School clubs and first-year engineering courses need a small two-wheeled robot that drives about a room by itself, stops before an obstacle, compares the free distance on both sides and turns to the clearer one. Pupils build the frame, program the robot over a USB cable and run it on wood, tile and short carpet. Their course is written for one controller and one type of distance sensor, so both are fixed. Pupils must be able to put the frame together by hand, without tools. The sensor unit may arrive ready-made. Cells are changed between lessons without dismantling the robot, and a running robot must be easy to switch off. It is stored on a shelf with many others.

| Item | Target or limit |
|---|---|
| Volume | 3,000 a year |
| Making cost, without controller, sensor and cells | at most €40 |
| Space with wires and every moving part | 210 wide, 170 long, 180 mm high |
| Mass with cells | at most 500 g |
| Speed, level floor, fresh cells | at least 0.3 m/s |
| Supply | 6 V from household cells, 90 minutes of driving |
| View | at least 75° to each side, from one side to the other within 1 s |
| Controller | Uno R3 outline, 68.58 x 53.34 x 1.6 mm, with its standard pin rows |
| USB plug | up to 35 N, in and out, every lesson |
| Sensor | HC-SR04 type: board 45 x 20 x 1.6 mm, two cans 16 mm across, 26 mm apart |
| Off switch | reached with one finger, robot on the floor |

---

### What the brief asks in newtons

At the 500 g limit the robot weighs 4.9 N, so each wheel carries up to 2.5 N. I take rolling drag as 5 % of the weight (0.25 N), plus friction of 0.3 on 1 N at a sliding support (0.3 N). On 65 mm wheels that asks 0.55 × 32.5 / 2 = 9 N mm, or 0.009 N m, from each wheel. The hardest regular load is not driving but the 35 N of the USB plug.

### Standing on two wheels

The axle crosses the middle of the chassis, so the robot turns on the spot. Something must stop it tipping.

| Choice | Taken | Alternative, and why it loses |
|---|---|---|
| Support | a fixed skid in front and behind | ball caster: one more bought part and its screws |
| Looking sideways | one sensor on a servo | three fixed sensors: two more to wire, and their 15° cones leave gaps |
| Frame | flat plates that snap together | moulded frame: seven shapes at about €4,000 a mould is €9 a robot in the first year |
| Cells | four AA | AAA: about 0.5 Ah at 0.8 A gives 40 minutes; C: some 170 g more breaks the mass limit |
| Gear ratio | 1:48 | 1:120: 0.48 × 48 / 120 = 0.19 m/s |

The front skid ends 0.4 mm above the floor and meets it as tyres and shafts settle. The rear skid ends 3.4 mm above it. If both touched, they would take weight off the wheels.

### Two decks and what lies between

The decks are octagons of 121 x 132 mm, 31.8 mm apart. The battery box and its tape take 22.5 mm of that gap. Controller and motor shield stand on the top deck, with the sensor in front of them. The deck's edge is 6 mm from the tyres' inner faces.

All chassis plates are 3.2 mm ABS. Acrylic is too brittle for the snap hooks, and plywood splits where prongs only 1.8 mm wide run across the grain. A prong bends 0.5 mm over 9.5 mm, a strain of 1.5 × 1.8 × 0.5 / 9.5² = 1.5 %; on the board holders it is 8.5 mm and 1.9 %. Snap-fit guides allow ABS 2 to 3 % once and some 60 % of that repeatedly, so there is little to spare, and rebuilding needs deeper reliefs on the holders.

### Drives held without screws

Each wheel has a bought TT gear motor, stood upright.

| Axis | Needed | Available |
|---|---|---|
| Wheel | 0.009 N m | 0.03 steady, 0.08 stalled |
| Head | 0.0024 N m | 0.05 steady, 0.16 stalled |

The wheel turns at 140 rpm unloaded at 4.5 V. At that voltage it stalls at about 0.067 N m, so under load it keeps 140 × (1 − 0.009 / 0.067) = 121 rpm, or 0.41 m/s.

Bolting through the gearbox's own holes needs tools. Instead the chassis traps it. Its collar stands in a seat of the top deck whose 18 mm mouth is narrower than the 22.2 mm collar. Its shoulder bears under that deck, its nose sits in a notch of the lower deck, and its inner face lies on an upright. The wheel's load acts 19 mm outboard of the shoulder's outer corners, which bear under the deck. The gearbox's stud, 18 mm inboard of them, lies on the bottom of a hole in the upright and takes 2.5 × 19 / 18 = 2.6 N.

The wheel overhangs the gearbox by 17.8 mm. That is 2.5 × 17.8 = 44 N mm on roughly 10 mm³ of flatted shaft, about 4 MPa of acetal's 60. The outer bore, 1.3 mm long, takes 2.5 × 35.8 / 17.3 = 5 N, or 0.7 MPa. At 0.04 m/s that is 0.03 MPa m/s, and dry acetal bears about 0.1, so plain bores suffice.

### Keeping a USB plug from pushing the board out

Two holders grip the controller's long edges with springy horns. They can't take 35 N lengthwise, so a board stop runs under the controller with a finger at each end. Its weakest section is 3.8 mm deep, over a holder: 35 × 3.65 / (3.2 × 3.8² / 6) = 17 MPa, plus 3 MPa direct pull. In 2 mm sheet the total would be 31 MPa, too near ABS's yield of about 40. This settles the thickness for all plates. The sharp corner under each finger sees 17 MPa, which its notch can double, every lesson; it needs a round relief. A rigid key beside the prongs carries the push into the deck.

### A head that looks both ways

The servo turns 90° each way at 500°/s. The head is about 20 g within 26 mm of the axis, so 0.02 × 0.026² × 174 rad/s² = 0.0024 N m brings it to speed in 0.05 s. The sensor stands on its edge in hot-melt glue in a shallow cap, which needs no match to the board's holes. A maple strip between cap and servo horn gives the glue a second hold. Two small screws go up through the horn into posts under the cap, so the head comes off without heat, though over the deck only an angled screwdriver reaches them. Foam tape holds the servo; at stall it sees about 0.16 MPa of shear at its corners, which the grade, not yet chosen, must bear.

### Materials and processes

| Pieces | Material | Process | What it asks of the shape |
|---|---|---|---|
| Decks, uprights, skids, holders, board stop | ABS, 3.2 mm | laser cutting | flat parts, 0.15 mm play a side in slots |
| Hub | ABS | injection moulding | draft, parting on the rim's band |
| Tyre | natural rubber | pressed in a mould with tread segments | beads that stretch off the core |
| Cap | ABS | injection moulding | draft, even walls |
| Strip | maple, 3.5 mm | snapped to length | grain lengthwise |
| Servo tape | foam | die cutting | one plain blank |
| Motor shield | FR4 | etched, placed, soldered | the controller's outline and pins |

Sheet 3.2 mm thick can't hold a wheel on a 9 mm shaft, so the hubs earn a mould; one serves 6,000 a year.

Gear motors, servo, sensor, controller, battery box, plugs, ties, glue and small screws are bought.

### Power and wires

A bipolar bridge chip would lose 2 to 3 V of the 6 V and leave about 0.3 m/s on fresh cells, with nothing for sag. The shield therefore has MOSFET bridges. A step-up converter feeds the controller 7.8 V, so that a starting motor doesn't reset it. A resettable 3 A fuse guards against short circuits. None of these parts is in the model yet; they must be placed on the shield before release.

The sensor's wires arch high with slack for the pan, pass under the controller, which stands 12.5 mm above the deck, and rise through a tie. Ties keep pulls off the motors' tags and the battery terminals.

### Building and servicing it

1. Lay each gear motor on its upright and push both into the upturned top deck.
2. Snap the skids into the lower deck and press it on. Push on the wheels.
3. Snap in holders, board stop and controller, then plug on the shield.
4. Tape down the finished head and servo, and plug in the wires.
5. Slide the battery box in from the rear, clamp its leads and the motors' in the screw terminals with a small screwdriver, and tie the wires.

To change cells, a finger through the lower deck's 38 x 20 mm slot peels the box off its hook-and-loop tape. It then slides out at the rear on its slack leads. A 36 x 28 mm window in the top deck leads to the switch, with 14 mm beside the knob on its narrower side.

### Check against the brief

| Target | Verdict |
|---|---|
| 3,000 a year | met by the processes chosen; three shapes need moulds |
| €40 | not costed, quotes must be summed before release; cut plates, plain skids and brushed motors serve it |
| 210 x 170 x 180 mm | met: 183 wide, about 146 long with the head turning, under 160 high with wires |
| 500 g | met by estimate, 450 g; to be weighed |
| 0.3 m/s | met: 0.41 m/s at 4.5 V; below about 3.5 V at the motors it fails |
| 6 V, 90 minutes | 6 V met; two motors at about 0.23 A and 0.3 A for the electronics give about 1.4 Ah / 0.8 A = 1.75 h, to be tested |
| 75° each side in 1 s | angle and time met: 90° each side, 180 / 500 = 0.36 s; drag of the wires to be tested; the servo's jumpers cross the view to one side, 40 mm ahead of the cans, and must be rerouted |
| Controller and sensor | met: drawn to the brief's sizes |
| 35 N at the USB plug | not shown until the fingers' corners are relieved; 20 MPa in the stop; the lift on its snap prongs, about 45 N, and their wear are to be tested |
| Frame without tools | met: at most eight prongs snap at once, about 40 N |
| Wood, tile, short carpet | hard floors met: 0.009 of 0.03 N m; if tyres sink 3.4 mm into carpet, both skids drag: to be tested, and the skids shortened if so |
| Off switch | within reach from above and behind; to be tested with the wires in place |

Weak spots that stay open:

- The skids have 3.8 mm of play between them, about 51 mm from the axle. A ramp that starts steeper than about 7 % lifts the wheels; the buyer has yet to say if rooms have any; if so, the skids must be shortened.
- The sensor looks out 114 mm above the floor, so low objects can pass under its beam: it must sit lower or tip down.
- The glue grips only about 1 mm of the sensor's edge; a bead up its back must be added.
- The wheels are held on their shafts by a press fit alone, whose pull-off force is to be measured.
- All wiring lies open and can snag on a full shelf; it needs clips or a cover.

design.py (build123d, millimetres) builds the pieces and their assembly, and ends with product, the parts list, where each made piece names the folder of its shop programs. Its other words: bodies: what moves as one, the first standing still; joins: how the copies of a body hold; joints: a tree, each at 0 in the pose drawn; flexible: thin and springy; couples: gears, screws, belts and cables; rolls: how it runs on the floor; cables: drawn only; order: each copy with the way it comes from, and how far; show: about six seconds of the product at work; comes_out: pulls right out; along: threaded on before the wire is fixed; in_place: wound, tied or threaded where it sits; yearly: how many are made in a year; spec: the ratings, loads, sizes and flows of such a product; drives: what moves each axis; tools: tool points with their payload. Part 1 of 3:

FILE: design.py
"""Two-wheel obstacle-avoiding rover on a snap-together ABS chassis. The front is -y; left and right are as seen from the front."""

import math
from functools import cache

from build123d import *


# Chassis
SHEET = 3.2  # 1/8 inch ABS, grained on one face
DECK_W, DECK_L = 121, 132
DECK_END, DECK_SIDE = 60, 79  # straight edges between the cut corners
LOWER_Z, DECK_GAP = 22.2, 31.8
FLOOR_Z = LOWER_Z + SHEET
TOP_Z = FLOOR_Z + DECK_GAP
ROOF_Z = TOP_Z + SHEET
SPARE_D, SPARE_X, SPARE_Y = 3.6, 12.7, 59.4  # accessory holes
UPRIGHT_X, UPRIGHT_L, UPRIGHT_TAB_Y = 41, 83, 30.2
SKID_Y, SKID_SPARE_Y = 54.5, 35.5  # the rear skid mirrors the front one
SKID_TOE, SKID_NECK, SKID_TIP_R, SKID_PRONG = 10, 5, 4.4, 3.3
SKID_HEEL = 16  # bears under the deck when the tip meets a sill
SKID_SOLE = (0.6, 7)
FRONT_SKID_H = 21.8  # meets the floor as the tyres and journals settle
REAR_SKID_H = 18.8  # stays clear, so that the wheels keep the weight
HOLDER_Y = (-22, 16)
HOLDER_W, HOLDER_H, HOLDER_TIP = 60.4, 25, 1.4  # the horns taper from their barbs to a narrow tip
HOLDER_ELBOW, HOLDER_R = 6.2, 2  # the elbow is cut across at 45 degrees
HOLDER_STEM, HOLDER_BELLY, HOLDER_BACK = 26, (5, 5.8), (8.4, 8.6)  # the springy bar's underside and top, at the stem and at the elbow
HOLDER_LEDGE, HOLDER_BARB = 1.7, 0.7  # in from the board's edge
STOP_AT = (-3.7, 3)  # the board stop's snap tab, between the controller's USB socket and its power jack
STOP_CHEEK, STOP_ARM = (3, 4.6), 8.2  # the cheek's length and underside, and the arms' underside, which clear the wires
STOP_FINGER, STOP_RISE = 3.2, 4.6  # the finger at each end of the controller, and its height over the ledges
COLLAR_MOUTH = 18  # between the top deck's lips
WIRE_WAY, WIRE_WAY_AT = 4, (-27, 50)  # hole for the battery leads
SWITCH_WINDOW, SWITCH_WINDOW_Y = (36, 28, 9), 40  # in the top deck: a finger fits on either side of the knob
FINGER_SLOT, FINGER_SLOT_Y = (38, 20), 18  # in the lower deck: a finger lifts the battery box off its tape and slides it back
FIT = 0.15  # play a side in laser-cut slots

# Snap tab: two hooked prongs in one slot, and a tenon between them that takes side loads
SLOT_L, SLOT_W = 11, SHEET + 2 * FIT
PRONG_W, PRONG_HOOK, PRONG_OUT = 2.4, 0.5, 4.8
PRONG_WAIST, TENON_H, LATCH_PLAY = 1.8, 2.6, 0.3
RELIEF_W, RELIEF_DEEP, HOLDER_RELIEF = 1.6, 6, 5
KEY_AT, KEY_L, KEY_PLAY, KEY_LEAD = 9.5, 3.2, 0.1, 0.4  # a rigid key in a slot of its own keeps lengthwise loads off the prongs

# Wheel: z along the axle, outward, from the tyre's middle
TRACK = 158
TYRE_D, TYRE_W, TYRE_WALL, TYRE_CROWN, TYRE_EDGE = 65, 25, 2.7, 0.7, 1.5
AXLE_Z = TYRE_D / 2
TREAD_PITCHES, TREAD_ROW, TREAD_FLOOR = 20, 5, 30.6
DROP_R, DROP_L, DROP_TIP, DROP_GROOVE = 2, 7.6, 0.4, 1.5
NOTCHES, NOTCH_W, NOTCH_IN, NOTCH_FLOOR = 30, 2, 2.4, 30.5
RIB_W, RIB_H = 0.8, 0.4
RIM_R, RIM_WALL, RIM_BAND, BEAD_STRETCH = 25.8, 1.6, 1, 0.6  # the band between the beads keeps the tyre on
SPOKES, SPOKE_Z, SPOKE_T = 5, 10, 1.8
WINDOW_R, WINDOW_ANGLE, WINDOW_CORNER = (11, 22.6), 28.5, 1.2
SPOKE_RIB = (1.2, 4)
DISH_R, DISH_Z, BUTTON_Z = 8.6, 4, 8.5
NUT_R, NUT_D, NUT_H = 6, 1.6, 1.2  # mock wheel nuts in the dish
BOSS_D, BOSS_END, BOSS_CORE, HUB_BLEND = 9.6, -16.7, 3.4, 0.7
SOCKET_PRESS, SOCKET_PLAY = 0.04, 0.1  # on the round flanks, which centre the wheel, and across the flats
CRUSH_R, CRUSH_PITCH, CRUSH_BITE = 0.5, 2.4, 0.15  # two V ribs on each flat of the socket, which the shaft crushes

# Gearbox of the bought TT gear motor: z along the output from the inner face, x toward the motor
BOX_W, BOX_T, BOX_WALL, BOX_CORNER, BOX_EDGE = 22.4, 18.6, 1.3, 5, 0.5
BOX_NOSE, BOX_SHOULDER, COLLAR_END = 11.2, 24.6, 36
BOX_X, PARTING = UPRIGHT_X + SHEET / 2, BOX_T / 2
COLLAR_D, COLLAR_FLATS, COLLAR_LEAD = 22.2, 17.4, 0.4
DRAFT, BORE_DRAFT = 1, 0.6
PEG_D, PEG_H, PEG_BOSS = 1.5, 2.4, 3.2
PEGS = [(x, side * y) for x, y in ((-8.1, 8.1), (6.9, 9.3)) for side in (1, -1)]
FIXING_D, FIXING_BOSS = 3, 5
FIXINGS = [(20.5, side * 17.5 / 2) for side in (1, -1)]  # TT mounting holes, unused
SCREWS = [(22.1, side * 5.2) for side in (1, -1)]
SCREW_D, SCREW_L, SCREW_HEAD, SCREW_HEAD_H = 2, 13, 3.8, 1.6
SCREW_CLEAR, SCREW_BOSS, SCREW_SINK, PILOT_DEEP = 2.2, 4.8, 2.8, 7.6
STUD_X, STUD_D, STUD_H = 11, 4, 2  # TT locating peg, on each face
LUG_W, LUG_L, LUG_T, LUG_HOLE, LUG_X = 5.4, 5.8, 2.6, 3, -14.3
HOOK_X, HOOK_L, HOOK_W, HOOK_H = 31.4, 3.4, 4.6, 0.8
HOOK_WINDOW = (2.2, 6)
SHAFT_D, SHAFT_FLAT, SHAFT_OUT, SHAFT_CORE = 5.4, 3.7, 9, 2.1  # TT wheel shaft, on the outer side only
SHAFT_CORE_DEEP = 14
JOURNAL_D, SHAFT_STEP = 5.6, 0.6  # straight, for the case's bores and the idler's
SHAFT_LAND, SHAFT_LEAD = 2.9, 0.4  # the straight end of the wheel shaft, and its chamfer
PIN_D, PIN_L = 2, 18
RUN, SLIP, PRESS = 0.05, 0.04, 0.04  # on the diameter

# Greased gear train 26/8 x 36/9 x 28/17 x 31/14 = 47.4 : 1; each is (teeth, profile shift, from z, to z)
MODULE, PRESSURE_ANGLE, BACKLASH, TIP_LAND = 0.5, 20, 0.1, 0.3  # the last two in modules
CROWN_PINION, IDLER_WHEEL = (9, 0.45, 6.45, 12.1), (36, -0.45, 8, 10)
IDLER_PINION, STEP_WHEEL = (17, 0.2, 10, 14.2), (28, -0.2, 12.2, 14.2)
STEP_PINION, OUTPUT_WHEEL = (14, 0.25, 14.2, 17.1), (31, -0.25, 14.5, 16.9)
MOTOR_PINION = (8, 0.45, 4.2, 8.8)  # along the motor's shaft
CROWN_TEETH, CROWN_Z, CROWN_TOOTH_H, CROWN_FACE = 26, 5.3, 1.15, 0.9
CROWN_TOOTH = [(1.2, 0.4), (1.66, 0.2)]  # thick at root and tip, at the inner end and at the outer, where the flanks lie flatter
CENTRES = MODULE * (CROWN_PINION[0] + IDLER_WHEEL[0]) / 2
THRUST_D, END_PLAY = 7.3, 0.1  # the play is at each face of a stack
IDLER_REST_R, IDLER_REST_GAP = (3.2, 4.25), 100
CROWN_REST, CROWN_PLAY = 9, 0.05  # a wide rest close under the crown gear keeps it level and in mesh
STAGES = [OUTPUT_WHEEL[0] / STEP_PINION[0], STEP_WHEEL[0] / IDLER_PINION[0], IDLER_WHEEL[0] / CROWN_PINION[0], CROWN_TEETH / MOTOR_PINION[0]]

# Its motor, size 130: the shaft leaves the front face toward +z
MOTOR_D, MOTOR_FLATS, MOTOR_L, CAN_L, CAN_WALL = 20.1, 15.1, 25, 20, 0.5
MOTOR_SHAFT, MOTOR_FRONT, MOTOR_REAR = 2, 9, 10.5
NOSE_D, NOSE_H, TAIL_D, TAIL_H = 6.1, 1.6, 9.9, 2
CRIMP_W, CRIMP_DEEP = 3, 1.6
MAGNET_TABS, MAGNET_TAB_GAP, LANCE_W = (9, 6.4), 4.2, 0.25  # two tabs lanced in one flat part the magnets
TAG_X, TAG_Z, BRUSH_HOLDER = 6.6, -21.5, (8.6, 2.4, 3)
ARMATURE_D, ARMATURE_Z, COMMUTATOR_D = 12.6, (-13.5, -5), 3.6

# Its strap
STRAP_T, STRAP_W, STRAP_RING, STRAP_BEND, STRAP_CORNER = 1, 12, 17.2, 2.5, 2
STRAP_WINDOW, STRAP_WEB, STRAP_HOLE = (4.4, 5.2), 2, TAIL_D + 0.3
STRAP_NUB, STRAP_NUB_Z, STRAP_TIE_Z = 0.7, -12.6, -10
STRAP_LEG = BOX_SHOULDER + MOTOR_L - HOOK_X + LATCH_PLAY + STRAP_WEB

# Micro servo: the origin is on the output's axis, under the case
PAN_AT = (6.2, -54.2)
TAPE_T, TAPE_R = 1, 1  # double-sided foam tape
SERVO_TAPE, SERVO_TAPE_X = (22, 13.5), 2.6
SERVO_Z = ROOF_Z + TAPE_T
SERVO_L, SERVO_W, SERVO_H, SERVO_WALL, SERVO_MID = 22.8, 12.2, 20.5, 0.8, -5.3
SERVO_SEAMS = (5.5, 14)
EARS_L, EAR_T, EAR_PITCH, EAR_HOLE, EAR_MOUTH = 32.3, 2.2, 27.8, 4, 2.6
TOWER_D, TOWER_H, SMALL_TOWER_D = 11.6, 4, 5.6
TOWER_RING, TOP_PANEL, TOP_PANEL_X, TOP_PIP, TOP_SINK = (7.4, 9.6), (6, 9, 1), -12.4, 2.4, 0.2  # shallow recesses in the top
SPLINE_D, SPLINE_TEETH, SPLINE_Z = 4.8, 21, 27.3
SERVO_PIN_X, SERVO_PIN_D, SERVO_MOTOR_X, SERVO_LEAD_Z = -6, 1.2, -11.6, 3.5
SERVO_SCREWS = [(SERVO_MID + a * 10.1, b * 4.8) for a in (1, -1) for b in (1, -1)]
# Four stages, 261 : 1; each is (module, pinion's teeth, wheel's teeth, wheel from z, to z)
SERVO_STAGES = [(0.2, 9, 47, 14.3, 15.3), (0.25, 10, 38, 15.6, 16.8), (0.3, 8, 32, 17.3, 18.9), (0.4, 7, 23, 20, 23)]
SERVO_SHIFT = 0.45
HORN_Z, HORN_HUB, HORN_T = (25, 29), 7, 1.5
HORN_ARM, HORN_HOLES = (6, 4), (5.5, 7.5, 9.5)  # the arms point ahead and back; their width at the hub and at the last hole
HEAD_SCREW, HEAD_SCREW_HEAD = (1.6, 5), (3, 1.3)  # from below, through the horn's last holes into the cap

# Head: the origin is on the pan axis, on top of the horn
PAN_POSE = 4
HEAD_Z = SERVO_Z + HORN_Z[1]
STRIP_L, STRIP_W, STRIP_T, STRIP_AT = 38, 8, 3.5, (1, -2.2)
STRIP_BREAK = [-1, 0.9, -0.3, 0.4, -0.4]  # how far each band of fibres stands out at the rough square ends, from front to back
CAP_AT = (-2, 1)
CAP_POSTS = [(-CAP_AT[0], side * HORN_HOLES[-1] - CAP_AT[1]) for side in (1, -1)]  # stand on the horn, on each side of the strip
POST_D, POST_PILOT, POST_BLEND = 4, (1.3, 4), 0.4
CAP_D, CAP_H, CAP_WALL, CAP_EDGE, CAP_DRAFT = 30.5, 10.5, 1.4, 1.5, 2
FLUTES, FLUTE_W, FLUTE_DEEP, FLUTE_FLANK, FLUTE_BAND = 24, 2.4, 0.35, 45, 1.5
GLUE_DOME = 1
RANGER_L, RANGER_H, PCB_T = 45, 20, 1.6  # HC-SR04
RANGER_Z = STRIP_T + CAP_H + RANGER_H / 2
RANGER_HOLES = [(20.5, 8), (-20.5, -8)]
EYE_D, EYE_L, EYE_PITCH, EYE_MOUTH = 16, 12, 26, 12.8
EYE_BEAD = (0.35, 0.9)  # where the can is rolled over its base
RANGER_PIN_Y, RANGER_PIN_Z, RANGER_PLUG_Z = 4.6, 8.3, 10

# Controller and shield, Uno R3 outline: the origin is the corner by the power jack, under the board
PITCH, PIN_W, PIN_GRIP = 2.54, 0.64, 0.6
UNO_L, UNO_W = 68.58, 53.34
UNO_OUTLINE = [(0, 0), (66.04, 0), (66.04, 2.54), (UNO_L, 5.08), (UNO_L, 37.85), (66.04, 40.39), (66.04, 51.82), (64.52, UNO_W), (0, UNO_W)]
UNO_HOLES, UNO_HOLE_D = [(13.97, 2.54), (15.24, 50.8), (66.04, 7.62), (66.04, 35.56)], 3.2
UNO_ROWS = [(18.796, 50.8, 10), (45.72, 50.8, 8), (27.94, 2.54, 8), (50.8, 2.54, 6)]  # first pin and count
UNO_PINS = [(x + k * PITCH, y) for x, y, count in UNO_ROWS for k in range(count)]
UNO_REAR_Y, UNO_Z, STACK_GAP = 26.3, 72.9, 12
SHIELD_Z = UNO_Z + PCB_T + STACK_GAP
SOCKET_W, SOCKET_H, SOCKET_DEEP, PIN_HOLE = 2.5, 8.5, 6.5, 1
POLES, POLE_PITCH, TERMINAL_AT, TERMINAL_H, TERMINAL_DEEP = 6, 3.81, (3, 14.2), 10, 6.4
TERMINAL_HOLE, TERMINAL_ENTRY_Z, CLAMP_TOP, POLE_SCREW, PIN_TAIL = 1.1, 3.6, 6.8, 2, 1
POLE_Y = [TERMINAL_AT[1] + ((POLES - 1) / 2 - k) * POLE_PITCH for k in range(POLES)]  # right motor, left motor, battery
PORT_Y, PORT_X = 41.2, [50.8 - 9 * k for k in range(5)]  # three-pin headers: servo, ranger supply, three spare
PORT_BASE, PORT_H = 3.2, 11
PLUG_W, PLUG_L, PLUG_PIN = 2.5, 14, 6
CONTACT_W, CONTACT_Z, CRIMP_L = 1.8, (0.6, 12), 3  # the crimp contact in its housing
WIRE_D, LEAD_D, MOTOR_LEAD_D = 1.4, 1.1, 1.3
LINK_AT, LINK_TURN = (-26.5, -36.5), 14  # where the servo's lead meets its jumpers
TIE_AT, TIE_WAY, TIE_BUNDLE, TIE_HEAD = (34.7, 22, 80.5), (0.33, 0.5, -0.8), 3.8, (3.6, 4.6, 4.4)
TIE_T, TIE_W = 1, 2.5
STIFF_LINKS = [(15, 2), (12, 4)]  # stand in D2 and D5, turned by this angle
STIFF_END, STIFF_LEAN, STIFF_BOW, STIFF_BARE = (1.2, -1, 14), (22, 6), 1.1, 0.8  # where the plug begins, how it leans forward and to the right, the bow to the left, and the bare ends

# Battery box for four AA cells
PACK_L, PACK_W, PACK_H, PACK_WALL, PACK_Y = 68, 64, 18.5, 1.6, 8
PACK_SWITCH_END, KNOB_TRAVEL = 12, 3
KNOB, KNOB_FOOT, KNOB_FOOT_DEEP = (3.4, 4.8), (5.4, 11, 1), 2
PAD_L, PAD_T, PAD_X = 20, 2, 21  # hook-and-loop tape on each side of the finger slot: the box peels off and comes out at the rear, over the skid's prongs
CELL_D, CELL_L, CELL_PITCH = 14.3, 50.3, 14.8
CELL_X, CELL_Z = -5.2, PACK_WALL + CELL_D / 2
CELL_Y = [(k - 1.5) * CELL_PITCH for k in range(4)]
CELL_ROOM, SWITCH_X, PACK_LEAD_Y = PACK_L - PACK_SWITCH_END - PACK_WALL, (PACK_L - PACK_SWITCH_END) / 2, 20
PACK_LINKS = [Location((CELL_X + end * CELL_ROOM / 2, k * CELL_PITCH, CELL_Z), (0, -90 * end, 0)) for k, end in ((-1, -1), (0, 1), (1, -1))]
PACK_POLES = [Location((CELL_X + CELL_ROOM / 2, y, CELL_Z), (0, -90, 0)) for y in (CELL_Y[0], CELL_Y[-1])]  # plus, minus

UP = (Align.CENTER, Align.CENTER, Align.MIN)
DOWN = (Align.CENTER, Align.CENTER, Align.MAX)
CUT = Mode.SUBTRACT


def slope(degrees):
    return math.tan(math.radians(degrees))


def polar(radius, degrees):
    return radius * math.cos(math.radians(degrees)), radius * math.sin(math.radians(degrees))


def corners_at(sketch, *points):
    """The sketch's corners that lie at these points."""
    return [v for v in sketch.vertices() if any(math.dist((v.X, v.Y), p) < 0.01 for p in points)]


def flatted(diameter, flats):
    """A circle with two flats, which face +y and -y."""
    with BuildSketch() as section:
        Circle(diameter / 2)
        Rectangle(diameter + 1, flats, mode=Mode.INTERSECT)
    return section.sketch


def core_pin(diameter, depth):
    """A moulded hole along +z that has this diameter at its floor and widens toward z = 0."""
    with BuildPart() as pin:
        Cone(diameter / 2 + depth * slope(BORE_DRAFT), diameter / 2, depth, align=UP)
    return pin.part


# Chassis


def prongs(out):
    """Two hooked prongs and their tenon, which stand on an edge along x; the prongs pass through a deck and rise out beyond their hooks."""
    back, neck = SLOT_L / 2 - FIT, SHEET + LATCH_PLAY
    barb, front, waist, tip = SLOT_L / 2 + PRONG_HOOK, back - PRONG_W, back - PRONG_WAIST, neck + out
    with BuildSketch() as pair:
        Polygon((waist, 0), (back, 0), (back, neck), (barb, neck), (barb, neck + 0.6), (back - 0.4, tip), (front + 0.2, tip), (front, tip - 0.4),
                (front, neck + 0.3), (waist, neck - 0.3), align=None)
        mirror(about=Plane.YZ)
        Rectangle(2 * (waist - RELIEF_W), TENON_H, align=(Align.CENTER, Align.MIN))
    return pair.sketch


def reliefs(deep=RELIEF_DEEP):
    """The cuts on both sides of each prong, which let it spring."""
    with BuildSketch() as cuts:
        with GridLocations(SLOT_L - 2 * FIT - PRONG_WAIST, 0, 2, 1), GridLocations(PRONG_WAIST + RELIEF_W, 0, 2, 1):
            SlotOverall(2 * deep, RELIEF_W, rotation=90)
    return cuts.sketch


def key():
    """The rigid tenon beside a pair of prongs."""
    with BuildSketch() as tenon:
        with Locations((KEY_AT, 0)):
            Rectangle(KEY_L, TENON_H, align=(Align.CENTER, Align.MIN))
        chamfer(tenon.vertices().group_by(Axis.Y)[-1], KEY_LEAD)
    return tenon.sketch


def keyed_slot():
    """The slots for a pair of prongs and their key."""
    with BuildSketch() as slots:
        Rectangle(SLOT_L, SLOT_W)
        with Locations((KEY_AT, 0)):
            Rectangle(KEY_L + 2 * KEY_PLAY, SLOT_W)
    return slots.sketch


def deck_outline():
    """What both decks share: the octagon, the accessory holes and the slots for the uprights."""
    with BuildSketch() as deck:
        Polygon((DECK_END / 2, -DECK_L / 2), (DECK_W / 2, -DECK_SIDE / 2), (DECK_W / 2, DECK_SIDE / 2), (DECK_END / 2, DECK_L / 2),
                (-DECK_END / 2, DECK_L / 2), (-DECK_W / 2, DECK_SIDE / 2), (-DECK_W / 2, -DECK_SIDE / 2), (-DECK_END / 2, -DECK_L / 2), align=None)
        fillet(deck.vertices(), 1)
        with GridLocations(2 * SPARE_X, 2 * SPARE_Y, 2, 2):
            Circle(SPARE_D / 2, mode=CUT)
        with GridLocations(2 * UPRIGHT_X, 2 * UPRIGHT_TAB_Y, 2, 2):
            Rectangle(SLOT_W, SLOT_L, mode=CUT)
    return deck.sketch


def make_lower_deck():
    with BuildPart() as deck:
        with BuildSketch():
            add(deck_outline())
            with PolarLocations(SKID_Y, 2, 90):
                add(keyed_slot(), rotation=180, mode=CUT)
            with Locations((0, -SKID_SPARE_Y)):
                Rectangle(SLOT_W, SLOT_L, mode=CUT)
            with Locations((0, FINGER_SLOT_Y)):
                SlotOverall(*FINGER_SLOT, rotation=90, mode=CUT)
            with GridLocations(2 * (BOX_X + BOX_T), 0, 2, 1):
                Rectangle(2 * (BOX_T + FIT), BOX_W + 2 * FIT, mode=CUT)  # notches for the gearboxes' noses
        extrude(amount=SHEET)
    return deck.part


def make_top_deck():
    with BuildSketch() as seat:  # closes round the gearbox's collar, and lets strap and hook pass
        add(flatted(COLLAR_D + 2 * FIT, COLLAR_FLATS + 2 * FIT), rotation=90)
        Rectangle(COLLAR_FLATS + 2 * STRAP_T + 1.2, STRAP_W + 2 * (STRAP_NUB + FIT))
        Rectangle(BOX_T, COLLAR_MOUTH, align=(Align.MIN, Align.CENTER))
    with BuildPart() as deck:
        with BuildSketch():
            add(deck_outline())
            with PolarLocations(BOX_X + PARTING, 2):
                add(seat.sketch, mode=CUT)
            with Locations(*[(0, y) for y in HOLDER_Y]):
                Rectangle(SLOT_L, SLOT_W, mode=CUT)
            with Locations(STOP_AT):
                add(keyed_slot(), rotation=-90, mode=CUT)
            with Locations((0, SWITCH_WINDOW_Y)):
                RectangleRounded(*SWITCH_WINDOW, mode=CUT)
            with Locations(WIRE_WAY_AT):
                Circle(WIRE_WAY / 2, mode=CUT)
        extrude(amount=SHEET)
    return deck.part


def make_upright():
    """Hangs from the top deck by its hooks, and carries the lower deck on them."""
    height, axle = DECK_GAP - 2 * LATCH_PLAY, AXLE_Z - FLOOR_Z - DECK_GAP / 2
    tabs = [Location((x, side * height / 2), 90 - side * 90) for x in (UPRIGHT_TAB_Y, -UPRIGHT_TAB_Y) for side in (1, -1)]
    with BuildPart() as upright:
        with BuildSketch():
            Rectangle(UPRIGHT_L, height)
            with Locations(*tabs):
                add(reliefs(), mode=CUT)
                add(prongs(PRONG_OUT))
            with Locations((0, axle + STUD_X + FIT)):
                Circle(STUD_D / 2 + FIT, mode=CUT)  # the gearbox's stud lies on the bottom of this hole
        extrude(amount=SHEET)
    return upright.part


def skid_plate(height):
    sole = [(x, -height) for x in SKID_SOLE]
    neck = [(SKID_HEEL, -SKID_NECK), (-SKID_TOE, -SKID_NECK)]
    with BuildPart() as skid:
        with BuildSketch() as outline:
            Polygon(*sole, neck[0], (SKID_HEEL, 0), (-SKID_TOE, 0), neck[1], align=None)
            fillet(corners_at(outline, *sole, *neck), SKID_TIP_R)
            add(reliefs(), mode=CUT)
            add([prongs(SKID_PRONG), key()])
        extrude(amount=SHEET)
    return skid.part


def make_front_skid():
    return skid_plate(FRONT_SKID_H)


def make_rear_skid():
    return skid_plate(REAR_SKID_H)


def make_board_holder():
    """Its horns spring aside as the controller goes in, and stand unstrained with their barbs over it."""
    seat, edge, outer = UNO_Z - ROOF_Z, UNO_W / 2, HOLDER_W / 2
    barb, ledge, wall, catch = edge - HOLDER_BARB, edge - HOLDER_LEDGE, edge + FIT, seat + PCB_T + FIT
    root, knee = (HOLDER_STEM / 2, HOLDER_BELLY[0]), (ledge - 2, HOLDER_BACK[1])
    elbow = [(outer - HOLDER_ELBOW, HOLDER_BELLY[1]), (outer, HOLDER_BELLY[1] + HOLDER_ELBOW)]
    tip = [(outer, HOLDER_H), (outer - HOLDER_TIP, HOLDER_H)]
    jaw = [(barb, catch + 0.4), (barb, catch), (wall, catch), (wall, seat), (ledge, seat), (ledge, HOLDER_BACK[1] + 2)]
    with BuildPart() as holder:
        with BuildSketch() as outline:
            Polygon((0, 0), (HOLDER_STEM / 2, 0), root, *elbow, *tip, *jaw, knee, (HOLDER_STEM / 2, HOLDER_BACK[0]), (0, HOLDER_BACK[0]), align=None)
            fillet(corners_at(outline, root, *elbow, jaw[-1], knee), HOLDER_R)
            fillet(corners_at(outline, *tip), 0.5)
            mirror(about=Plane.YZ)
            add(reliefs(HOLDER_RELIEF), mode=CUT)
            add(prongs(SKID_PRONG), rotation=180)
        extrude(amount=SHEET)
    return holder.part


def make_board_stop():
    """Lies lengthwise under the controller, keeps both holders upright, and takes the push and pull of the USB plug"""
    seat, cheek, cheek_z = UNO_Z - ROOF_Z, *STOP_CHEEK
    holders = [y - STOP_AT[1] for y in HOLDER_Y]
    ends = [y - STOP_AT[1] for y in (UNO_REAR_Y - UNO_L - FIT, UNO_REAR_Y + FIT)]
    sides = []
    for way, holder, end in zip((-1, 1), holders, ends):
        elbow, tip, top = holder + way * (SLOT_W / 2 + cheek), end + way * STOP_FINGER, seat + STOP_RISE
        sides.append([(holder, 0), (holder, cheek_z), (elbow, cheek_z), (elbow + way * cheek, STOP_ARM), (tip, STOP_ARM), (tip, top), (end + way, top), (end, top - 1.4), (end, seat - FIT)])
    with BuildPart() as stop:
        with BuildSketch() as outline:
            Polygon(*sides[1], *sides[0][::-1], align=None)
            fillet(corners_at(outline, *[p for side in sides for p in side[2:6]]), 1)
            with Locations(*[(y, 0) for y in holders]):
                Rectangle(SLOT_W, 2 * (HOLDER_BACK[0] + FIT), mode=CUT)
            add(reliefs(), mode=CUT)
            add([prongs(SKID_PRONG), key()], rotation=180)
        extrude(amount=SHEET)
    return stop.part


def tape(length, width, thickness):
    with BuildPart() as pad:
        with BuildSketch():
            RectangleRounded(length, width, TAPE_R)
        extrude(amount=thickness)
    return pad.part


def make_servo_tape():
    return tape(*SERVO_TAPE, TAPE_T)


def make_battery_pad():
    return tape(PAD_L, PAD_L, PAD_T)


# Wheel


def teardrop(grow):
    """One tread block, its round end toward +x, grown all round."""
    big, small = DROP_R + grow, DROP_TIP + grow
    head, tail = DROP_L / 2 - DROP_R, DROP_TIP - DROP_L / 2
    lean = 90 + math.degrees(math.asin((big - small) / (head - tail)))
    (ax, ay), (bx, by) = polar(big, lean), polar(small, lean)
    with BuildSketch() as drop:
        with BuildLine():
            ThreePointArc((head + ax, -ay), (head + big, 0), (head + ax, ay))
            Line((head + ax, ay), (tail + bx, by))
            ThreePointArc((tail + bx, by), (tail - small, 0), (tail + bx, -by))
            Line((tail + bx, -by), (head + ax, -ay))
        make_face()
    return drop.sketch


def make_tyre():
    crown, half, bead = TYRE_D / 2 - RIB_H, TYRE_W / 2, RIM_R - BEAD_STRETCH
    shoulder, lining = crown - TYRE_CROWN, crown - TYRE_WALL
    with BuildPart() as groove:  # runs round one block and into the next groove
        with BuildSketch(Plane.YZ.offset(TREAD_FLOOR)):
            add(teardrop(DROP_GROOVE))
            add(teardrop(0), mode=CUT)
        extrude(amount=TYRE_WALL)
    with BuildPart() as notch:
        with BuildSketch(Plane.YZ.offset(NOTCH_FLOOR)):
            SlotOverall(2 * NOTCH_IN, NOTCH_W, rotation=90)
        extrude(amount=TYRE_WALL)
    with BuildPart() as tyre:
        with BuildSketch(Plane.XZ) as section:
            with BuildLine():
                Polyline((shoulder, half), (bead, half), (bead, half - TYRE_WALL), (lining, half - TYRE_WALL), (lining, TYRE_WALL - half), (bead, TYRE_WALL - half), (bead, -half), (shoulder, -half))
                ThreePointArc((shoulder, -half), (crown, 0), (shoulder, half))
            make_face()
            rounded = [v for v in section.vertices() if v.X > lining - 0.01]
            fillet(rounded, TYRE_EDGE)
            with Locations((crown, 0)):
                Rectangle(2 * RIB_H, RIB_W)  # centre rib
        revolve(axis=Axis.Z)
        with Locations((0, 0, TREAD_ROW), (0, 0, -TREAD_ROW)), PolarLocations(0, TREAD_PITCHES, 180 / TREAD_PITCHES):
            add(groove.part, mode=CUT)
        with Locations((0, 0, half), (0, 0, -half)), PolarLocations(0, NOTCHES, 180 / NOTCHES):
            add(notch.part, mode=CUT)
    return tyre.part


def wheel_stub(diameter, flats):
    """The flatted end of a TT wheel shaft, standing on its tip: a straight land, then draft up to the journal."""
    with BuildPart() as stub:
        extrude(flatted(diameter, flats), SHAFT_LAND)
        extrude(stub.faces().sort_by(Axis.Z)[-1], SHAFT_OUT - SHAFT_STEP - SHAFT_LAND, taper=-BORE_DRAFT)
    return stub.part


def make_hub():
    half, band, lean = TYRE_W / 2, TYRE_W / 2 - TYRE_WALL - 0.05, slope(DRAFT)
    boss, bore, web = BOSS_D / 2, RIM_R - RIM_WALL, SPOKE_Z - SPOKE_T
    socket = BOX_X + BOX_T + SHAFT_OUT - TRACK / 2 - BOSS_END
    dish = [(boss - 0.4, DISH_Z), (DISH_R - 1, DISH_Z), (DISH_R, SPOKE_Z), (bore - 0.3, SPOKE_Z)]
    back = [(bore - 0.2, web), (DISH_R + 1.4, web), (DISH_R + 0.4, DISH_Z - SPOKE_T), (boss + 0.3, DISH_Z - SPOKE_T)]
    with BuildPart() as ribbed:
        add(wheel_stub(SHAFT_D - SOCKET_PRESS, SHAFT_FLAT + SOCKET_PLAY))
        with BuildSketch():
            with GridLocations(CRUSH_PITCH, SHAFT_FLAT + 2 * (CRUSH_R - CRUSH_BITE), 2, 2):
                RegularPolygon(CRUSH_R, 4)
        extrude(amount=socket, taper=BORE_DRAFT, mode=CUT)
    with BuildPart() as hub:
        with BuildSketch(Plane.XZ) as section:
            Polygon((0, BUTTON_Z), (boss - 1.2, BUTTON_Z), (boss - 0.6, BUTTON_Z - 0.6), *dish, (bore, half), (RIM_R - 0.4, half), (RIM_R - 0.05, half - 0.4), (RIM_R, band),
                    (RIM_R + RIM_BAND - band * lean, band), (RIM_R + RIM_BAND, 0), (RIM_R + RIM_BAND - band * lean, -band), (RIM_R, -band), (RIM_R - 0.05, 0.4 - half),
                    (RIM_R - 0.4, -half), (bore + 0.2, -half), *back, (boss, BOSS_END + 0.4), (boss - 0.4, BOSS_END), (0, BOSS_END), align=None)
            fillet(corners_at(section, *dish, *back), HUB_BLEND)
        revolve(axis=Axis.Z)
        with BuildSketch(Plane.XY.offset(web + 0.5)):
            with PolarLocations((DISH_R + bore) / 2 + 0.5, SPOKES):
                Rectangle(bore - DISH_R, SPOKE_RIB[0])
        extrude(amount=-SPOKE_RIB[1], taper=DRAFT)
        with BuildSketch(mode=Mode.PRIVATE) as window:
            with BuildLine():
                Polyline(polar(WINDOW_R[1], WINDOW_ANGLE), (WINDOW_R[0], 0), polar(WINDOW_R[1], -WINDOW_ANGLE))
                ThreePointArc(polar(WINDOW_R[1], -WINDOW_ANGLE), (WINDOW_R[1], 0), polar(WINDOW_R[1], WINDOW_ANGLE))
            make_face()
            fillet(window.vertices(), WINDOW_CORNER)
        with BuildSketch(Plane.XY.offset(web)):
            with PolarLocations(0, SPOKES, 180 / SPOKES):
                add(window.sketch)
        extrude(amount=SPOKE_T, mode=CUT)
        with Locations((0, 0, DISH_Z)), PolarLocations(NUT_R, SPOKES, 180 / SPOKES):
            Cone(NUT_D / 2, NUT_D / 2 - 0.15, NUT_H, align=UP)
        with Locations(Location((0, 0, BOSS_END + socket), (180, 0, 0))):
            add(ribbed.part, mode=CUT)
        with Locations((0, 0, BOSS_END)):
            Cone(SHAFT_D / 2 + 0.4, SHAFT_FLAT / 2 - 0.2, 1.2, align=UP, mode=CUT)  # lead-in
        with Locations((0, 0, BOSS_END + socket)):
            Cone(BOSS_CORE / 2, BOSS_CORE / 2 - 0.2, BUTTON_Z - SPOKE_T - BOSS_END - socket, align=UP, mode=CUT)
    return hub.part


# Gearbox


def gear(teeth, shift, module=MODULE, gap_at=None):
    """An involute spur gear's section, with a tooth toward +x, or a gap toward the angle gap_at."""
    angle, pitch = math.radians(PRESSURE_ANGLE), module * teeth / 2
    base, root, tip = pitch * math.cos(angle), pitch - module * (1.25 - shift), pitch + module * (1 + shift)
    involute = lambda a: math.tan(a) - a
    half = lambda r: (math.pi / 2 + 2 * shift * math.tan(angle) - BACKLASH) / teeth + involute(angle) - involute(math.acos(min(base / r, 1)))
    while 2 * tip * half(tip) < TIP_LAND * module:
        tip -= module / 50
    start = max(base, root - 0.2 * module)
    flank = [polar(r, math.degrees(half(r))) for r in (start, (2 * start + tip) / 3, tip)]
    other = [(x, -y) for x, y in flank]
    foot = polar(root - module / 2, math.degrees(half(start)))
    with BuildSketch() as tooth:
        with BuildLine():
            ThreePointArc(*flank)
            Line(flank[2], other[2])
            ThreePointArc(*other)
            Polyline(other[0], (foot[0], -foot[1]), foot, flank[0])
        make_face()
    with BuildSketch() as section:
        Circle(root)
        with PolarLocations(0, teeth, 0 if gap_at is None else gap_at + 180 / teeth):
            add(tooth.sketch)
    return section.sketch


def teeth_of(teeth, shift, low, high, module=MODULE, gap_at=None):
    with BuildPart() as wheel:
        with BuildSketch(Plane.XY.offset(low)):
            add(gear(teeth, shift, module, gap_at))
        extrude(amount=high - low)
    return wheel.part


def make_motor_pinion():
    with BuildPart() as pinion:
        add(teeth_of(*MOTOR_PINION))
        Cylinder((MOTOR_SHAFT - PRESS) / 2, MOTOR_FRONT, align=UP, mode=CUT)
        with Locations((0, 0, MOTOR_PINION[2])):
            Cone(MOTOR_SHAFT / 2 + 0.1, MOTOR_SHAFT / 2 - 0.2, 0.4, align=UP, mode=CUT)  # lead-in
    return pinion.part


def make_crown_gear():
    pitch, face = MODULE * CROWN_TEETH / 2, CROWN_PINION[2]
    with BuildPart() as tooth:
        for radius, (root, tip) in zip((pitch, pitch + CROWN_FACE), CROWN_TOOTH):
            with BuildSketch(Plane.YZ.offset(radius)):
                Polygon((-root / 2, face), (root / 2, face), (tip / 2, face + CROWN_TOOTH_H), (-tip / 2, face + CROWN_TOOTH_H), align=None)
        loft(ruled=True)
    with BuildPart() as crown:
        with Locations((0, 0, CROWN_Z)):
            Cylinder(pitch + CROWN_FACE + 0.1, face - CROWN_Z, align=UP)
        with PolarLocations(0, CROWN_TEETH, 180 / CROWN_TEETH):
            add(tooth.part)
        add(teeth_of(*CROWN_PINION, gap_at=180))
        Cylinder((PIN_D + RUN) / 2, BOX_T, align=UP, mode=CUT)
    return crown.part


def make_idler_gear():
    with BuildPart() as idler:
        add(teeth_of(*IDLER_WHEEL))
        add(teeth_of(*IDLER_PINION))
        Cylinder((JOURNAL_D + RUN) / 2, BOX_T, align=UP, mode=CUT)
    return idler.part


def make_step_gear():
    with BuildPart() as step:
        add(teeth_of(*STEP_WHEEL, gap_at=180))
        add(teeth_of(*STEP_PINION, gap_at=180))
        Cylinder((PIN_D + RUN) / 2, BOX_T, align=UP, mode=CUT)
    return step.part


def make_output_gear():
    thrust = (IDLER_PINION[3] + END_PLAY, BOX_T - BOX_WALL - END_PLAY)
    with BuildPart() as stub:
        add(wheel_stub(SHAFT_D, SHAFT_FLAT))
        chamfer(stub.edges().group_by(Axis.Z)[0], SHAFT_LEAD / 2, SHAFT_LEAD, reference=stub.faces().sort_by(Axis.Z)[0])
    with BuildPart() as output:
        with Locations((0, 0, 2 * END_PLAY)):
            Cylinder(JOURNAL_D / 2, BOX_T + SHAFT_STEP - 2 * END_PLAY, align=UP)
        with Locations((0, 0, thrust[0])):
            Cylinder(THRUST_D / 2, thrust[1] - thrust[0], align=UP)
        add(teeth_of(*OUTPUT_WHEEL))
        with Locations(Location((0, 0, BOX_T + SHAFT_OUT), (180, 0, 0))):
            add(stub.part)
            Cone(SHAFT_CORE / 2, SHAFT_CORE / 2 - SHAFT_CORE_DEEP * slope(BORE_DRAFT), SHAFT_CORE_DEEP, align=UP, mode=CUT)
    return output.part


def box_outline(inset):
    with BuildSketch() as outline:
        with Locations(((BOX_SHOULDER - BOX_NOSE) / 2, 0)):
            Rectangle(BOX_NOSE + BOX_SHOULDER - 2 * inset, BOX_W - 2 * inset)
        fillet(outline.vertices().group_by(Axis.X)[0], BOX_CORNER - inset)
    return outline.sketch


def collar_half():
    """Half the flatted barrel round the motor; the chamfer on its end leads it into the top deck."""
    with BuildPart() as barrel:
        with BuildSketch(Plane.YZ.offset(BOX_SHOULDER - 1)):
            add(flatted(COLLAR_D, COLLAR_FLATS))
        extrude(amount=COLLAR_END + 1 - BOX_SHOULDER)
        chamfer(barrel.edges().group_by(Axis.X)[-1], COLLAR_LEAD)
        split(bisect_by=Plane.XY)
    return barrel.part


@cache
def case_half():
    """What both halves of the gearbox share. The parting is z = 0 and the outer face looks up."""
    deep, flat = PARTING - BOX_WALL, COLLAR_FLATS / 2
    with BuildPart() as room:
        extrude(box_outline(BOX_WALL), deep, taper=DRAFT)
        for places, d in ((PEGS, PEG_BOSS), (FIXINGS, FIXING_BOSS), (SCREWS, SCREW_BOSS)):
            with Locations(*places):
                Cone(d / 2, d / 2 + deep * slope(DRAFT), deep, align=UP, mode=CUT)
        with BuildSketch():
            with Locations(*[(BOX_SHOULDER, y) for _, y in FIXINGS]):
                Rectangle(2 * (BOX_SHOULDER - FIXINGS[0][0]), 2 * (FIXINGS[0][1] - SCREWS[0][1]))
        extrude(amount=deep, taper=-DRAFT, mode=CUT)  # fills the corners behind the bosses
    with BuildPart() as seat:  # takes a size 130 motor
        with BuildSketch(Plane.YZ.offset(BOX_SHOULDER - 1)):
            add(flatted(MOTOR_D + SLIP, MOTOR_FLATS + SLIP))
        extrude(amount=COLLAR_END)
        split(bisect_by=Plane((BOX_SHOULDER, 0, MOTOR_FLATS / 2), z_dir=(1, 0, -slope(BORE_DRAFT))))
    with BuildPart() as half:
        extrude(box_outline(0), PARTING, taper=DRAFT)
        chamfer(half.faces().sort_by(Axis.Z)[-1].edges().sort_by(Axis.X)[:-1], BOX_EDGE)
        add(collar_half())
        add([room.part, seat.part], mode=CUT)
        with BuildSketch(Plane.YZ.offset(BOX_SHOULDER)):
            Circle((NOSE_D + SLIP) / 2)
        extrude(amount=CENTRES - BOX_SHOULDER, mode=CUT)
        with BuildSketch(Plane.XZ):
            Polygon((HOOK_X, flat), (HOOK_X + HOOK_L, flat), (HOOK_X + 0.8, flat + HOOK_H), (HOOK_X, flat + HOOK_H), align=None)
        extrude(amount=HOOK_W / 2, both=True)
        with Locations((HOOK_X - HOOK_WINDOW[0] / 2, 0, flat)):
            Box(*HOOK_WINDOW, 3, mode=CUT)
        with Locations((STUD_X, 0, PARTING)):
            Cylinder(STUD_D / 2, STUD_H, align=UP)
        chamfer(half.edges().group_by(Axis.Z)[-1], 0.3)
        with Locations(*FIXINGS):
            add(core_pin(FIXING_D, PARTING), mode=CUT)
        Cylinder((JOURNAL_D + RUN) / 2, PARTING, align=UP, mode=CUT)
    return half.part


def make_inner_half():
    floor, under_idler, under_crown = PARTING - BOX_WALL, PARTING - IDLER_WHEEL[2] + END_PLAY, PARTING - CROWN_Z + CROWN_PLAY
    (inside, outside), lean = IDLER_REST_R, (floor - under_idler) * slope(DRAFT)
    with BuildPart() as half:
        add(case_half())
        with BuildSketch(Plane.XZ.rotated((0, 0, IDLER_REST_GAP / 2))):  # the idler lies on this wall, which is open toward the crown gear
            Polygon((inside, under_idler), (outside, under_idler), (outside + lean, floor), (inside - lean, floor), align=None)
        revolve(axis=Axis.Z, revolution_arc=360 - IDLER_REST_GAP)
        with Locations((CENTRES, 0, under_crown)):
            Cone(CROWN_REST / 2, CROWN_REST / 2 + (floor - under_crown) * slope(DRAFT), floor - under_crown, align=UP)
        with Locations(*PEGS):
            Cylinder(PEG_D / 2, PEG_H, align=DOWN)
        chamfer(half.edges().group_by(Axis.Z)[0], 0.3)
        with BuildSketch():
            with Locations((-BOX_NOSE - LUG_L / 2 + 0.3, 0)):
                RectangleRounded(LUG_L + 0.6, LUG_W, 0.4)
            with Locations((LUG_X, 0)):
                Circle(LUG_HOLE / 2, mode=CUT)
        extrude(amount=LUG_T)
        with Locations((CENTRES, 0)):
            Cylinder(PIN_D / 2, PIN_L / 2, align=UP, mode=CUT)
        with Locations(*SCREWS):
            Cylinder(SCREW_D / 2, PILOT_DEEP, align=UP, mode=CUT)
    return half.part


def make_outer_half():
    with BuildPart() as half:
        add(case_half())
        with Locations((CENTRES, 0)):
            Cylinder(PIN_D / 2, PIN_L / 2 + 0.3, align=UP, mode=CUT)
        with Locations(*PEGS):
            Cylinder((PEG_D + SLIP) / 2, PEG_H + 0.6, align=UP, mode=CUT)
        with Locations(*SCREWS):
            add(core_pin(SCREW_CLEAR, PARTING - SCREW_SINK), mode=CUT)
        with Locations(*[(x, y, PARTING) for x, y in SCREWS]):
            Cylinder(SCREW_HEAD / 2 + 0.1, SCREW_SINK, align=DOWN, mode=CUT)
    return half.part


def make_strap():
    """A U that hangs from z = 0, the motor's end, with its legs on the collar's flats."""
    with BuildPart() as strap:
        with BuildSketch(Plane.XZ):
            with Locations((0, -STRAP_LEG)):
                RectangleRounded(COLLAR_FLATS + 2 * STRAP_T, 2 * (STRAP_LEG + STRAP_T), STRAP_BEND + STRAP_T)
                RectangleRounded(COLLAR_FLATS, 2 * STRAP_LEG, STRAP_BEND, mode=CUT)
                Rectangle(BOX_W, 3 * STRAP_LEG, align=(Align.CENTER, Align.MAX), mode=CUT)
        extrude(amount=STRAP_W / 2, both=True)
        fillet(strap.edges().filter_by(Axis.X).group_by(Axis.Z)[0], STRAP_CORNER)
        with BuildSketch():
            Circle(STRAP_RING / 2)
            Rectangle(STRAP_RING, STRAP_W, mode=CUT)
        extrude(amount=STRAP_T)
        Cylinder(STRAP_HOLE / 2, STRAP_T, align=UP, mode=CUT)
        with BuildSketch(Plane.YZ):
            with Locations((0, STRAP_WEB + STRAP_WINDOW[0] / 2 - STRAP_LEG)):
                RectangleRounded(STRAP_WINDOW[1], STRAP_WINDOW[0], 0.3)
        extrude(amount=BOX_W, both=True, mode=CUT)
        with Locations((0, 0, STRAP_NUB_Z)), GridLocations(COLLAR_FLATS + STRAP_T, STRAP_W, 2, 2):
            Cylinder(STRAP_NUB, STRAP_T, rotation=(0, 90, 0))
    return strap.part


def make_gear_pin():
    with BuildPart() as pin:
        Cylinder(PIN_D / 2, PIN_L, align=UP)
        chamfer(pin.edges().filter_by(GeomType.CIRCLE), 0.2)
    return pin.part


def make_case_screw():
    r, head = SCREW_D / 2, SCREW_HEAD / 2
    with BuildPart() as screw:
        with BuildSketch(Plane.XZ):
            Polygon((0, -SCREW_L), (0.2, -SCREW_L), (r, 1.8 - SCREW_L), (r, 0), (head, 0), (head, 0.9), (1.3, SCREW_HEAD_H), (0, SCREW_HEAD_H), align=None)
        revolve(axis=Axis.Z)
        with Locations((0, 0, SCREW_HEAD_H)), PolarLocations(0, 2, angular_range=180):
            Box(2.2, 0.5, 1.1, align=DOWN, mode=CUT)
    return screw.part


# Motor


def make_motor_can():
    with BuildPart() as can:
        extrude(flatted(MOTOR_D, MOTOR_FLATS), -CAN_L)
        fillet(can.edges().group_by(Axis.Z)[-1], 0.7)
        with BuildSketch(Plane.XY.offset(-CAN_WALL)):
            add(flatted(MOTOR_D - 2 * CAN_WALL, MOTOR_FLATS - 2 * CAN_WALL))
        extrude(amount=-CAN_L, mode=CUT)
        Cylinder(NOSE_D / 2, NOSE_H, align=UP)  # holds the front bush
        Cylinder(MOTOR_SHAFT / 2 + 0.02, 2 * NOSE_H, mode=CUT)
        with Locations((0, 0, -CAN_L)), GridLocations(0, CRIMP_W + 0.8, 1, 2):
            Box(MOTOR_D + 1, 0.8, CRIMP_DEEP, align=UP, mode=CUT)  # frees the two crimp tabs
        with BuildSketch(Plane.XZ):
            with Locations((0, -CAN_L / 2)):
                Rectangle(*MAGNET_TABS)
                Rectangle(*[size - 2 * LANCE_W for size in MAGNET_TABS], mode=CUT)
                Rectangle(MAGNET_TAB_GAP, CAN_L, mode=CUT)
        extrude(amount=-MOTOR_FLATS, mode=CUT)
    return can.part


def make_motor_end_cap():
    with BuildPart() as cap:
        with BuildSketch(Plane.XY.offset(-CAN_L)):
            add(flatted(MOTOR_D, MOTOR_FLATS))
        extrude(amount=CAN_L - MOTOR_L)
        fillet(cap.edges().group_by(Axis.Z)[0], 1.6)
        with Locations((0, 0, -MOTOR_L)):
            Cylinder(TAIL_D / 2, TAIL_H, align=DOWN)
        chamfer(cap.edges().group_by(Axis.Z)[0], 0.3)
        with BuildSketch(Plane.XY.offset(-CAN_L)):
            add(flatted(MOTOR_D - 6, MOTOR_FLATS - 3))
        extrude(amount=-3.2, mode=CUT)  # room for the brushes
        with Locations((0, 0, -CAN_L)):
            Cylinder(MOTOR_SHAFT / 2 + 0.02, MOTOR_REAR, align=DOWN, mode=CUT)
            with GridLocations(MOTOR_D, 0, 2, 1):
                Box(4, CRIMP_W, MOTOR_L - CAN_L, align=DOWN, mode=CUT)  # the crimp tabs fold in here
        add([make_plus_brush(), make_minus_brush(), make_brush_holder()], mode=CUT)
    return cap.part


def make_brush_holder():
    with BuildPart() as holder:
        with Locations((0, MOTOR_FLATS / 2 - BRUSH_HOLDER[1] / 4, TAG_Z)):
            Box(*BRUSH_HOLDER)
        add([make_plus_brush(), make_minus_brush()], mode=CUT)
    return holder.part


def motor_brush(side):
    """A leaf that lies on the commutator and ends in a solder tag on the end cap's flat."""
    inner, flat = COMMUTATOR_D / 2 + 0.02, MOTOR_FLATS / 2
    outline = [(inner, -2), (inner + 0.2, -2), (inner + 0.2, flat), (TAG_X + 0.8, flat), (TAG_X + 0.8, flat + 0.3), (inner, flat + 0.3)]
    with BuildPart() as brush:
        with BuildSketch(Plane.XY.offset(TAG_Z)):
            Polygon(*[(side * x, y) for x, y in outline[::side]], align=None)
        extrude(amount=0.9, both=True)
        with Locations((side * (TAG_X - 1), flat, TAG_Z)):
            Box(1.2, 1, 0.8, mode=CUT)  # eyelet
    return brush.part

def make_plus_brush():
    return motor_brush(-1)


def make_minus_brush():
    return motor_brush(1)


def make_motor_magnets():
    with BuildPart() as magnets:
        with BuildSketch(Plane.XY.offset(ARMATURE_Z[0] - 2)):
            add(flatted(MOTOR_D - 2 * CAN_WALL, MOTOR_FLATS - 2 * CAN_WALL))
            Circle(ARMATURE_D / 2 + 0.4, mode=CUT)
            Rectangle(6, MOTOR_D, mode=CUT)
        extrude(amount=ARMATURE_Z[1] - ARMATURE_Z[0] + 4)
    return magnets.part


def make_motor_rotor():
    with BuildPart() as rotor:
        with Locations((0, 0, MOTOR_FRONT)):
            Cylinder(MOTOR_SHAFT / 2, MOTOR_FRONT + MOTOR_L + MOTOR_REAR, align=DOWN)
        chamfer(rotor.edges().filter_by(GeomType.CIRCLE), 0.2)
        with BuildSketch(Plane.XY.offset(ARMATURE_Z[0])):
            Circle(ARMATURE_D / 2)
            Circle(ARMATURE_D / 2 - 1, mode=CUT)
            with PolarLocations(ARMATURE_D / 2, 3, 60):
                Rectangle(4, 2, mode=CUT)
            with PolarLocations(ARMATURE_D / 4 - 0.3, 3):
                Rectangle(ARMATURE_D / 2 - 0.6, 1.8)
            Circle(1.9)
        extrude(amount=ARMATURE_Z[1] - ARMATURE_Z[0])
        with Locations((0, 0, -CAN_WALL - 0.1)):
            Cylinder(1.6, 1.5, align=DOWN)  # thrust collar
    return rotor.part


def make_motor_windings():
    low, high = ARMATURE_Z
    with BuildPart() as coil:
        with BuildSketch(Plane.YZ.offset(2.2)):
            with Locations((0, (low + high) / 2)):
                RectangleRounded(4.8, high - low + 3.6, 1.8)
                Rectangle(1.8, high - low, mode=CUT)
        extrude(amount=2.4)
    with BuildPart() as windings:
        with PolarLocations(0, 3):
            add(coil.part)
        with Locations((0, 0, -CAN_L - 3.1)):
            Cylinder(COMMUTATOR_D / 2, 6, align=UP)
            Cylinder(MOTOR_SHAFT / 2, 6, align=UP, mode=CUT)
    return windings.part


# Servo


def servo_shell(low, high, room_low, room_high):
    """A length of the case, with its room and the four screw posts."""
    with BuildPart() as shell:
        with BuildSketch(Plane.XY.offset(low)):
            with Locations((SERVO_MID, 0)):
                RectangleRounded(SERVO_L, SERVO_W, 0.8)
        extrude(amount=high - low)
        chamfer(shell.edges().filter_by(Axis.Z, reverse=True), 0.15)
        with BuildSketch(Plane.XY.offset(room_low)):
            with Locations((SERVO_MID, 0)):
                Rectangle(SERVO_L - 2 * SERVO_WALL, SERVO_W - 2 * SERVO_WALL)
            with Locations(*SERVO_SCREWS):
                Circle(1, mode=CUT)
        extrude(amount=room_high - room_low, mode=CUT)
    return shell.part


def make_servo_base():
    with BuildPart() as base:
        add(servo_shell(0, SERVO_SEAMS[0], SERVO_WALL, SERVO_SEAMS[0]))
        with Locations((SERVO_MID + SERVO_L / 2, 0, SERVO_LEAD_Z)):
            Box(3, 3 * LEAD_D + 0.5, LEAD_D + 0.5, mode=CUT)  # the lead's way out
        add(make_servo_screws(), mode=CUT)
    return base.part


def make_servo_middle():
    with BuildPart() as middle:
        add(servo_shell(*SERVO_SEAMS, SERVO_SEAMS[0], SERVO_SEAMS[1] - 1))
        with Locations((0, 0, SERVO_SEAMS[1])):
            Cylinder(1.1, SERVO_STAGES[1][3] - SERVO_SEAMS[1] - 0.1, align=UP)
            Cylinder(SERVO_PIN_D / 2 + 0.04, 4, mode=CUT)
        with Locations((SERVO_MOTOR_X, 0, SERVO_SEAMS[1])):
            Cylinder(1.6, 2, mode=CUT)
        add([make_servo_screws(), make_servo_pin()], mode=CUT)
    return middle.part


def make_servo_top():
    seam, crest = SERVO_SEAMS[1], SERVO_H + TOWER_H
    with BuildPart() as top:
        add(servo_shell(seam, SERVO_H, seam, SERVO_H - SERVO_WALL))
        with BuildSketch(Plane.XY.offset(seam + 0.3)):
            with Locations((SERVO_MID, 0)):
                RectangleRounded(EARS_L, SERVO_W - 0.4, 0.8)
                Rectangle(SERVO_L - SERVO_WALL, SERVO_W, mode=CUT)
                with GridLocations(EAR_PITCH, 0, 2, 1):
                    Circle(EAR_HOLE / 2, mode=CUT)
                with GridLocations(EARS_L, 0, 2, 1):
                    Rectangle(EARS_L - EAR_PITCH, EAR_MOUTH, mode=CUT)
        extrude(amount=EAR_T)
        with BuildSketch(Plane.XY.offset(SERVO_H)):
            Circle(TOWER_D / 2)
            with Locations((SERVO_PIN_X, 0)):
                Circle(SMALL_TOWER_D / 2)
        extrude(amount=TOWER_H)
        with BuildSketch(Plane.XY.offset(SERVO_H - SERVO_WALL)):
            Circle(TOWER_D / 2 - 0.7)
            with Locations((SERVO_PIN_X, 0)):
                Circle(SMALL_TOWER_D / 2 - 0.7)
        extrude(amount=SERVO_STAGES[3][4] + 0.1 - SERVO_H + SERVO_WALL, mode=CUT)
        with BuildSketch(Plane.XY.offset(crest)):
            Circle(TOWER_RING[1] / 2)
            Circle(TOWER_RING[0] / 2, mode=CUT)
        with BuildSketch(Plane.XY.offset(SERVO_H)):
            with Locations((TOP_PANEL_X, 0)):
                RectangleRounded(*TOP_PANEL)
                Circle(TOP_PIP / 2, mode=CUT)
        extrude(amount=-TOP_SINK, mode=CUT)
        with Locations((0, 0, crest)):
            Cylinder(SPLINE_D / 2 + 0.04, 4, mode=CUT)
        add([make_servo_screws(), make_servo_pin()], mode=CUT)
    return top.part


def make_servo_screws():
    with BuildPart() as screws:
        with Locations(*SERVO_SCREWS):
            Cylinder(0.5, 18, align=UP)
            Cylinder(0.9, 0.6, align=UP)
    return screws.part


def make_servo_pin():
    with BuildPart() as pin:
        with Locations((SERVO_PIN_X, 0, SERVO_SEAMS[1] - 1)):
            Cylinder(SERVO_PIN_D / 2, 11, align=UP)
    return pin.part


def make_servo_motor():
    with BuildPart() as motor:
        with BuildSketch(Plane.XY.offset(SERVO_SEAMS[1] - 1)):
            with Locations((SERVO_MOTOR_X, 0)):
                add(flatted(10, 8), rotation=90)
        extrude(amount=-10)
        with Locations((SERVO_MOTOR_X, 0, SERVO_SEAMS[1] - 1)):
            Cylinder(0.43, 6, align=DOWN, mode=CUT)
    return motor.part


def make_servo_pinion():
    module, teeth, _, low, high = SERVO_STAGES[0]
    with BuildPart() as pinion:
        add(teeth_of(teeth, SERVO_SHIFT, low - 1.2, high + 0.2, module))
        with Locations((0, 0, low - 1.2)):
            Cylinder(0.4, 6, align=DOWN)
    return pinion.part


def servo_gear(stage, top, driven_from):
    """The wheel of one stage with the pinion of the next."""
    (module, _, teeth, low, high), (next_module, next_teeth, *_) = SERVO_STAGES[stage:stage + 2]
    with BuildPart() as step:
        add(teeth_of(teeth, -SERVO_SHIFT, low, high, module, gap_at=driven_from))
        add(teeth_of(next_teeth, SERVO_SHIFT, high, top, next_module))
        Cylinder(SERVO_PIN_D / 2 + 0.04, SPLINE_Z, align=UP, mode=CUT)
    return step.part


def make_servo_first_gear():
    return servo_gear(0, SERVO_STAGES[2][3] - END_PLAY, 180)


def make_servo_second_gear():
    return servo_gear(1, SERVO_STAGES[3][3] - END_PLAY, 180)


def make_servo_third_gear():
    return servo_gear(2, SERVO_STAGES[3][4], 0)


def spline():
    with BuildSketch() as section:
        Circle(SPLINE_D / 2)
        with PolarLocations(SPLINE_D / 2, SPLINE_TEETH):
            RegularPolygon(0.25, 4, mode=CUT)
    return section.sketch


def make_servo_output():
    module, _, teeth, low, high = SERVO_STAGES[3]
    with BuildPart() as output:
        add(teeth_of(teeth, -SERVO_SHIFT, low, high, module, gap_at=180))
        with Locations((0, 0, high)):
            Cylinder(SPLINE_D / 2, HORN_Z[0] - high, align=UP)
        with BuildSketch(Plane.XY.offset(HORN_Z[0])):
            add(spline(), rotation=PAN_POSE)
        extrude(amount=SPLINE_Z - HORN_Z[0])
        with Locations((0, 0, low)):
            Cylinder(SERVO_PIN_D / 2, 11, align=DOWN)  # turns the potentiometer
        with Locations((0, 0, SPLINE_Z)):
            Cylinder(1, 5.5, align=DOWN, mode=CUT)
    return output.part


def make_servo_pot():
    with BuildPart() as pot:
        with Locations((-0.5, 0, SERVO_SEAMS[1] - 1)):
            Box(9, 7.4, 4.5, align=DOWN)
        with Locations((0, 0, SERVO_SEAMS[1] - 1)):
            Cylinder(SERVO_PIN_D / 2 + 0.04, 4.2, align=DOWN, mode=CUT)
        with Locations((-4.5, 0, 3)), GridLocations(0, 2.2, 1, 3):
            Box(0.5, 0.7, SERVO_SEAMS[1] - 8.5, align=UP)  # legs
    return pot.part


def make_servo_board():
    with BuildPart() as board:
        with Locations((SERVO_MID - 0.5, 0, 2.2)):
            Box(19, 7.4, 0.8, align=UP)
            with Locations((4, 0)):
                Box(5, 4, 1.4, align=DOWN)  # control chip
    return board.part


def make_horn():
    (low, high), wide, narrow, last = HORN_Z, HORN_ARM[0] / 2, HORN_ARM[1] / 2, HORN_HOLES[-1]
    with BuildPart() as horn:
        with Locations((0, 0, low)):
            Cylinder(HORN_HUB / 2, high - low, align=UP)
        with BuildSketch(Plane.XY.offset(high - HORN_T)):
            Polygon((wide, 0), (narrow, last), (-narrow, last), (-wide, 0), (-narrow, -last), (narrow, -last), align=None)
            with GridLocations(0, 2 * last, 1, 2):
                Circle(narrow)
                Circle(HEAD_SCREW[0] / 2 + 0.1, mode=CUT)
            with Locations(*[(0, side * y) for y in HORN_HOLES[:-1] for side in (1, -1)]):
                Circle(0.5, mode=CUT)
        extrude(amount=HORN_T)
        with BuildSketch(Plane.XY.offset(low)):
            add(spline())
        extrude(amount=SPLINE_Z - low, mode=CUT)
        with Locations((0, 0, high)):
            CounterBoreHole(1.1, 2, 1.1)
    return horn.part


def make_horn_screw():
    with BuildPart() as screw:
        with Locations((0, 0, HORN_Z[1] - 1.1)):
            Cylinder(1, 5, align=DOWN)
            Cylinder(1.8, 1, align=UP)
        with Locations((0, 0, HORN_Z[1])), PolarLocations(0, 2, angular_range=180):
            Box(2, 0.4, 0.7, align=DOWN, mode=CUT)
    return screw.part


# Head


def make_strip():
    band = STRIP_W / len(STRIP_BREAK)
    end = [(STRIP_L / 2 + out + lean, (k + side) * band - STRIP_W / 2) for k, out in enumerate(STRIP_BREAK) for side, lean in ((0, 0.1), (1, -0.1))]
    with BuildPart() as strip:
        with BuildSketch():
            Polygon(*end, *[(-x, -y) for x, y in end], align=None)
        extrude(amount=STRIP_T)
    return strip.part
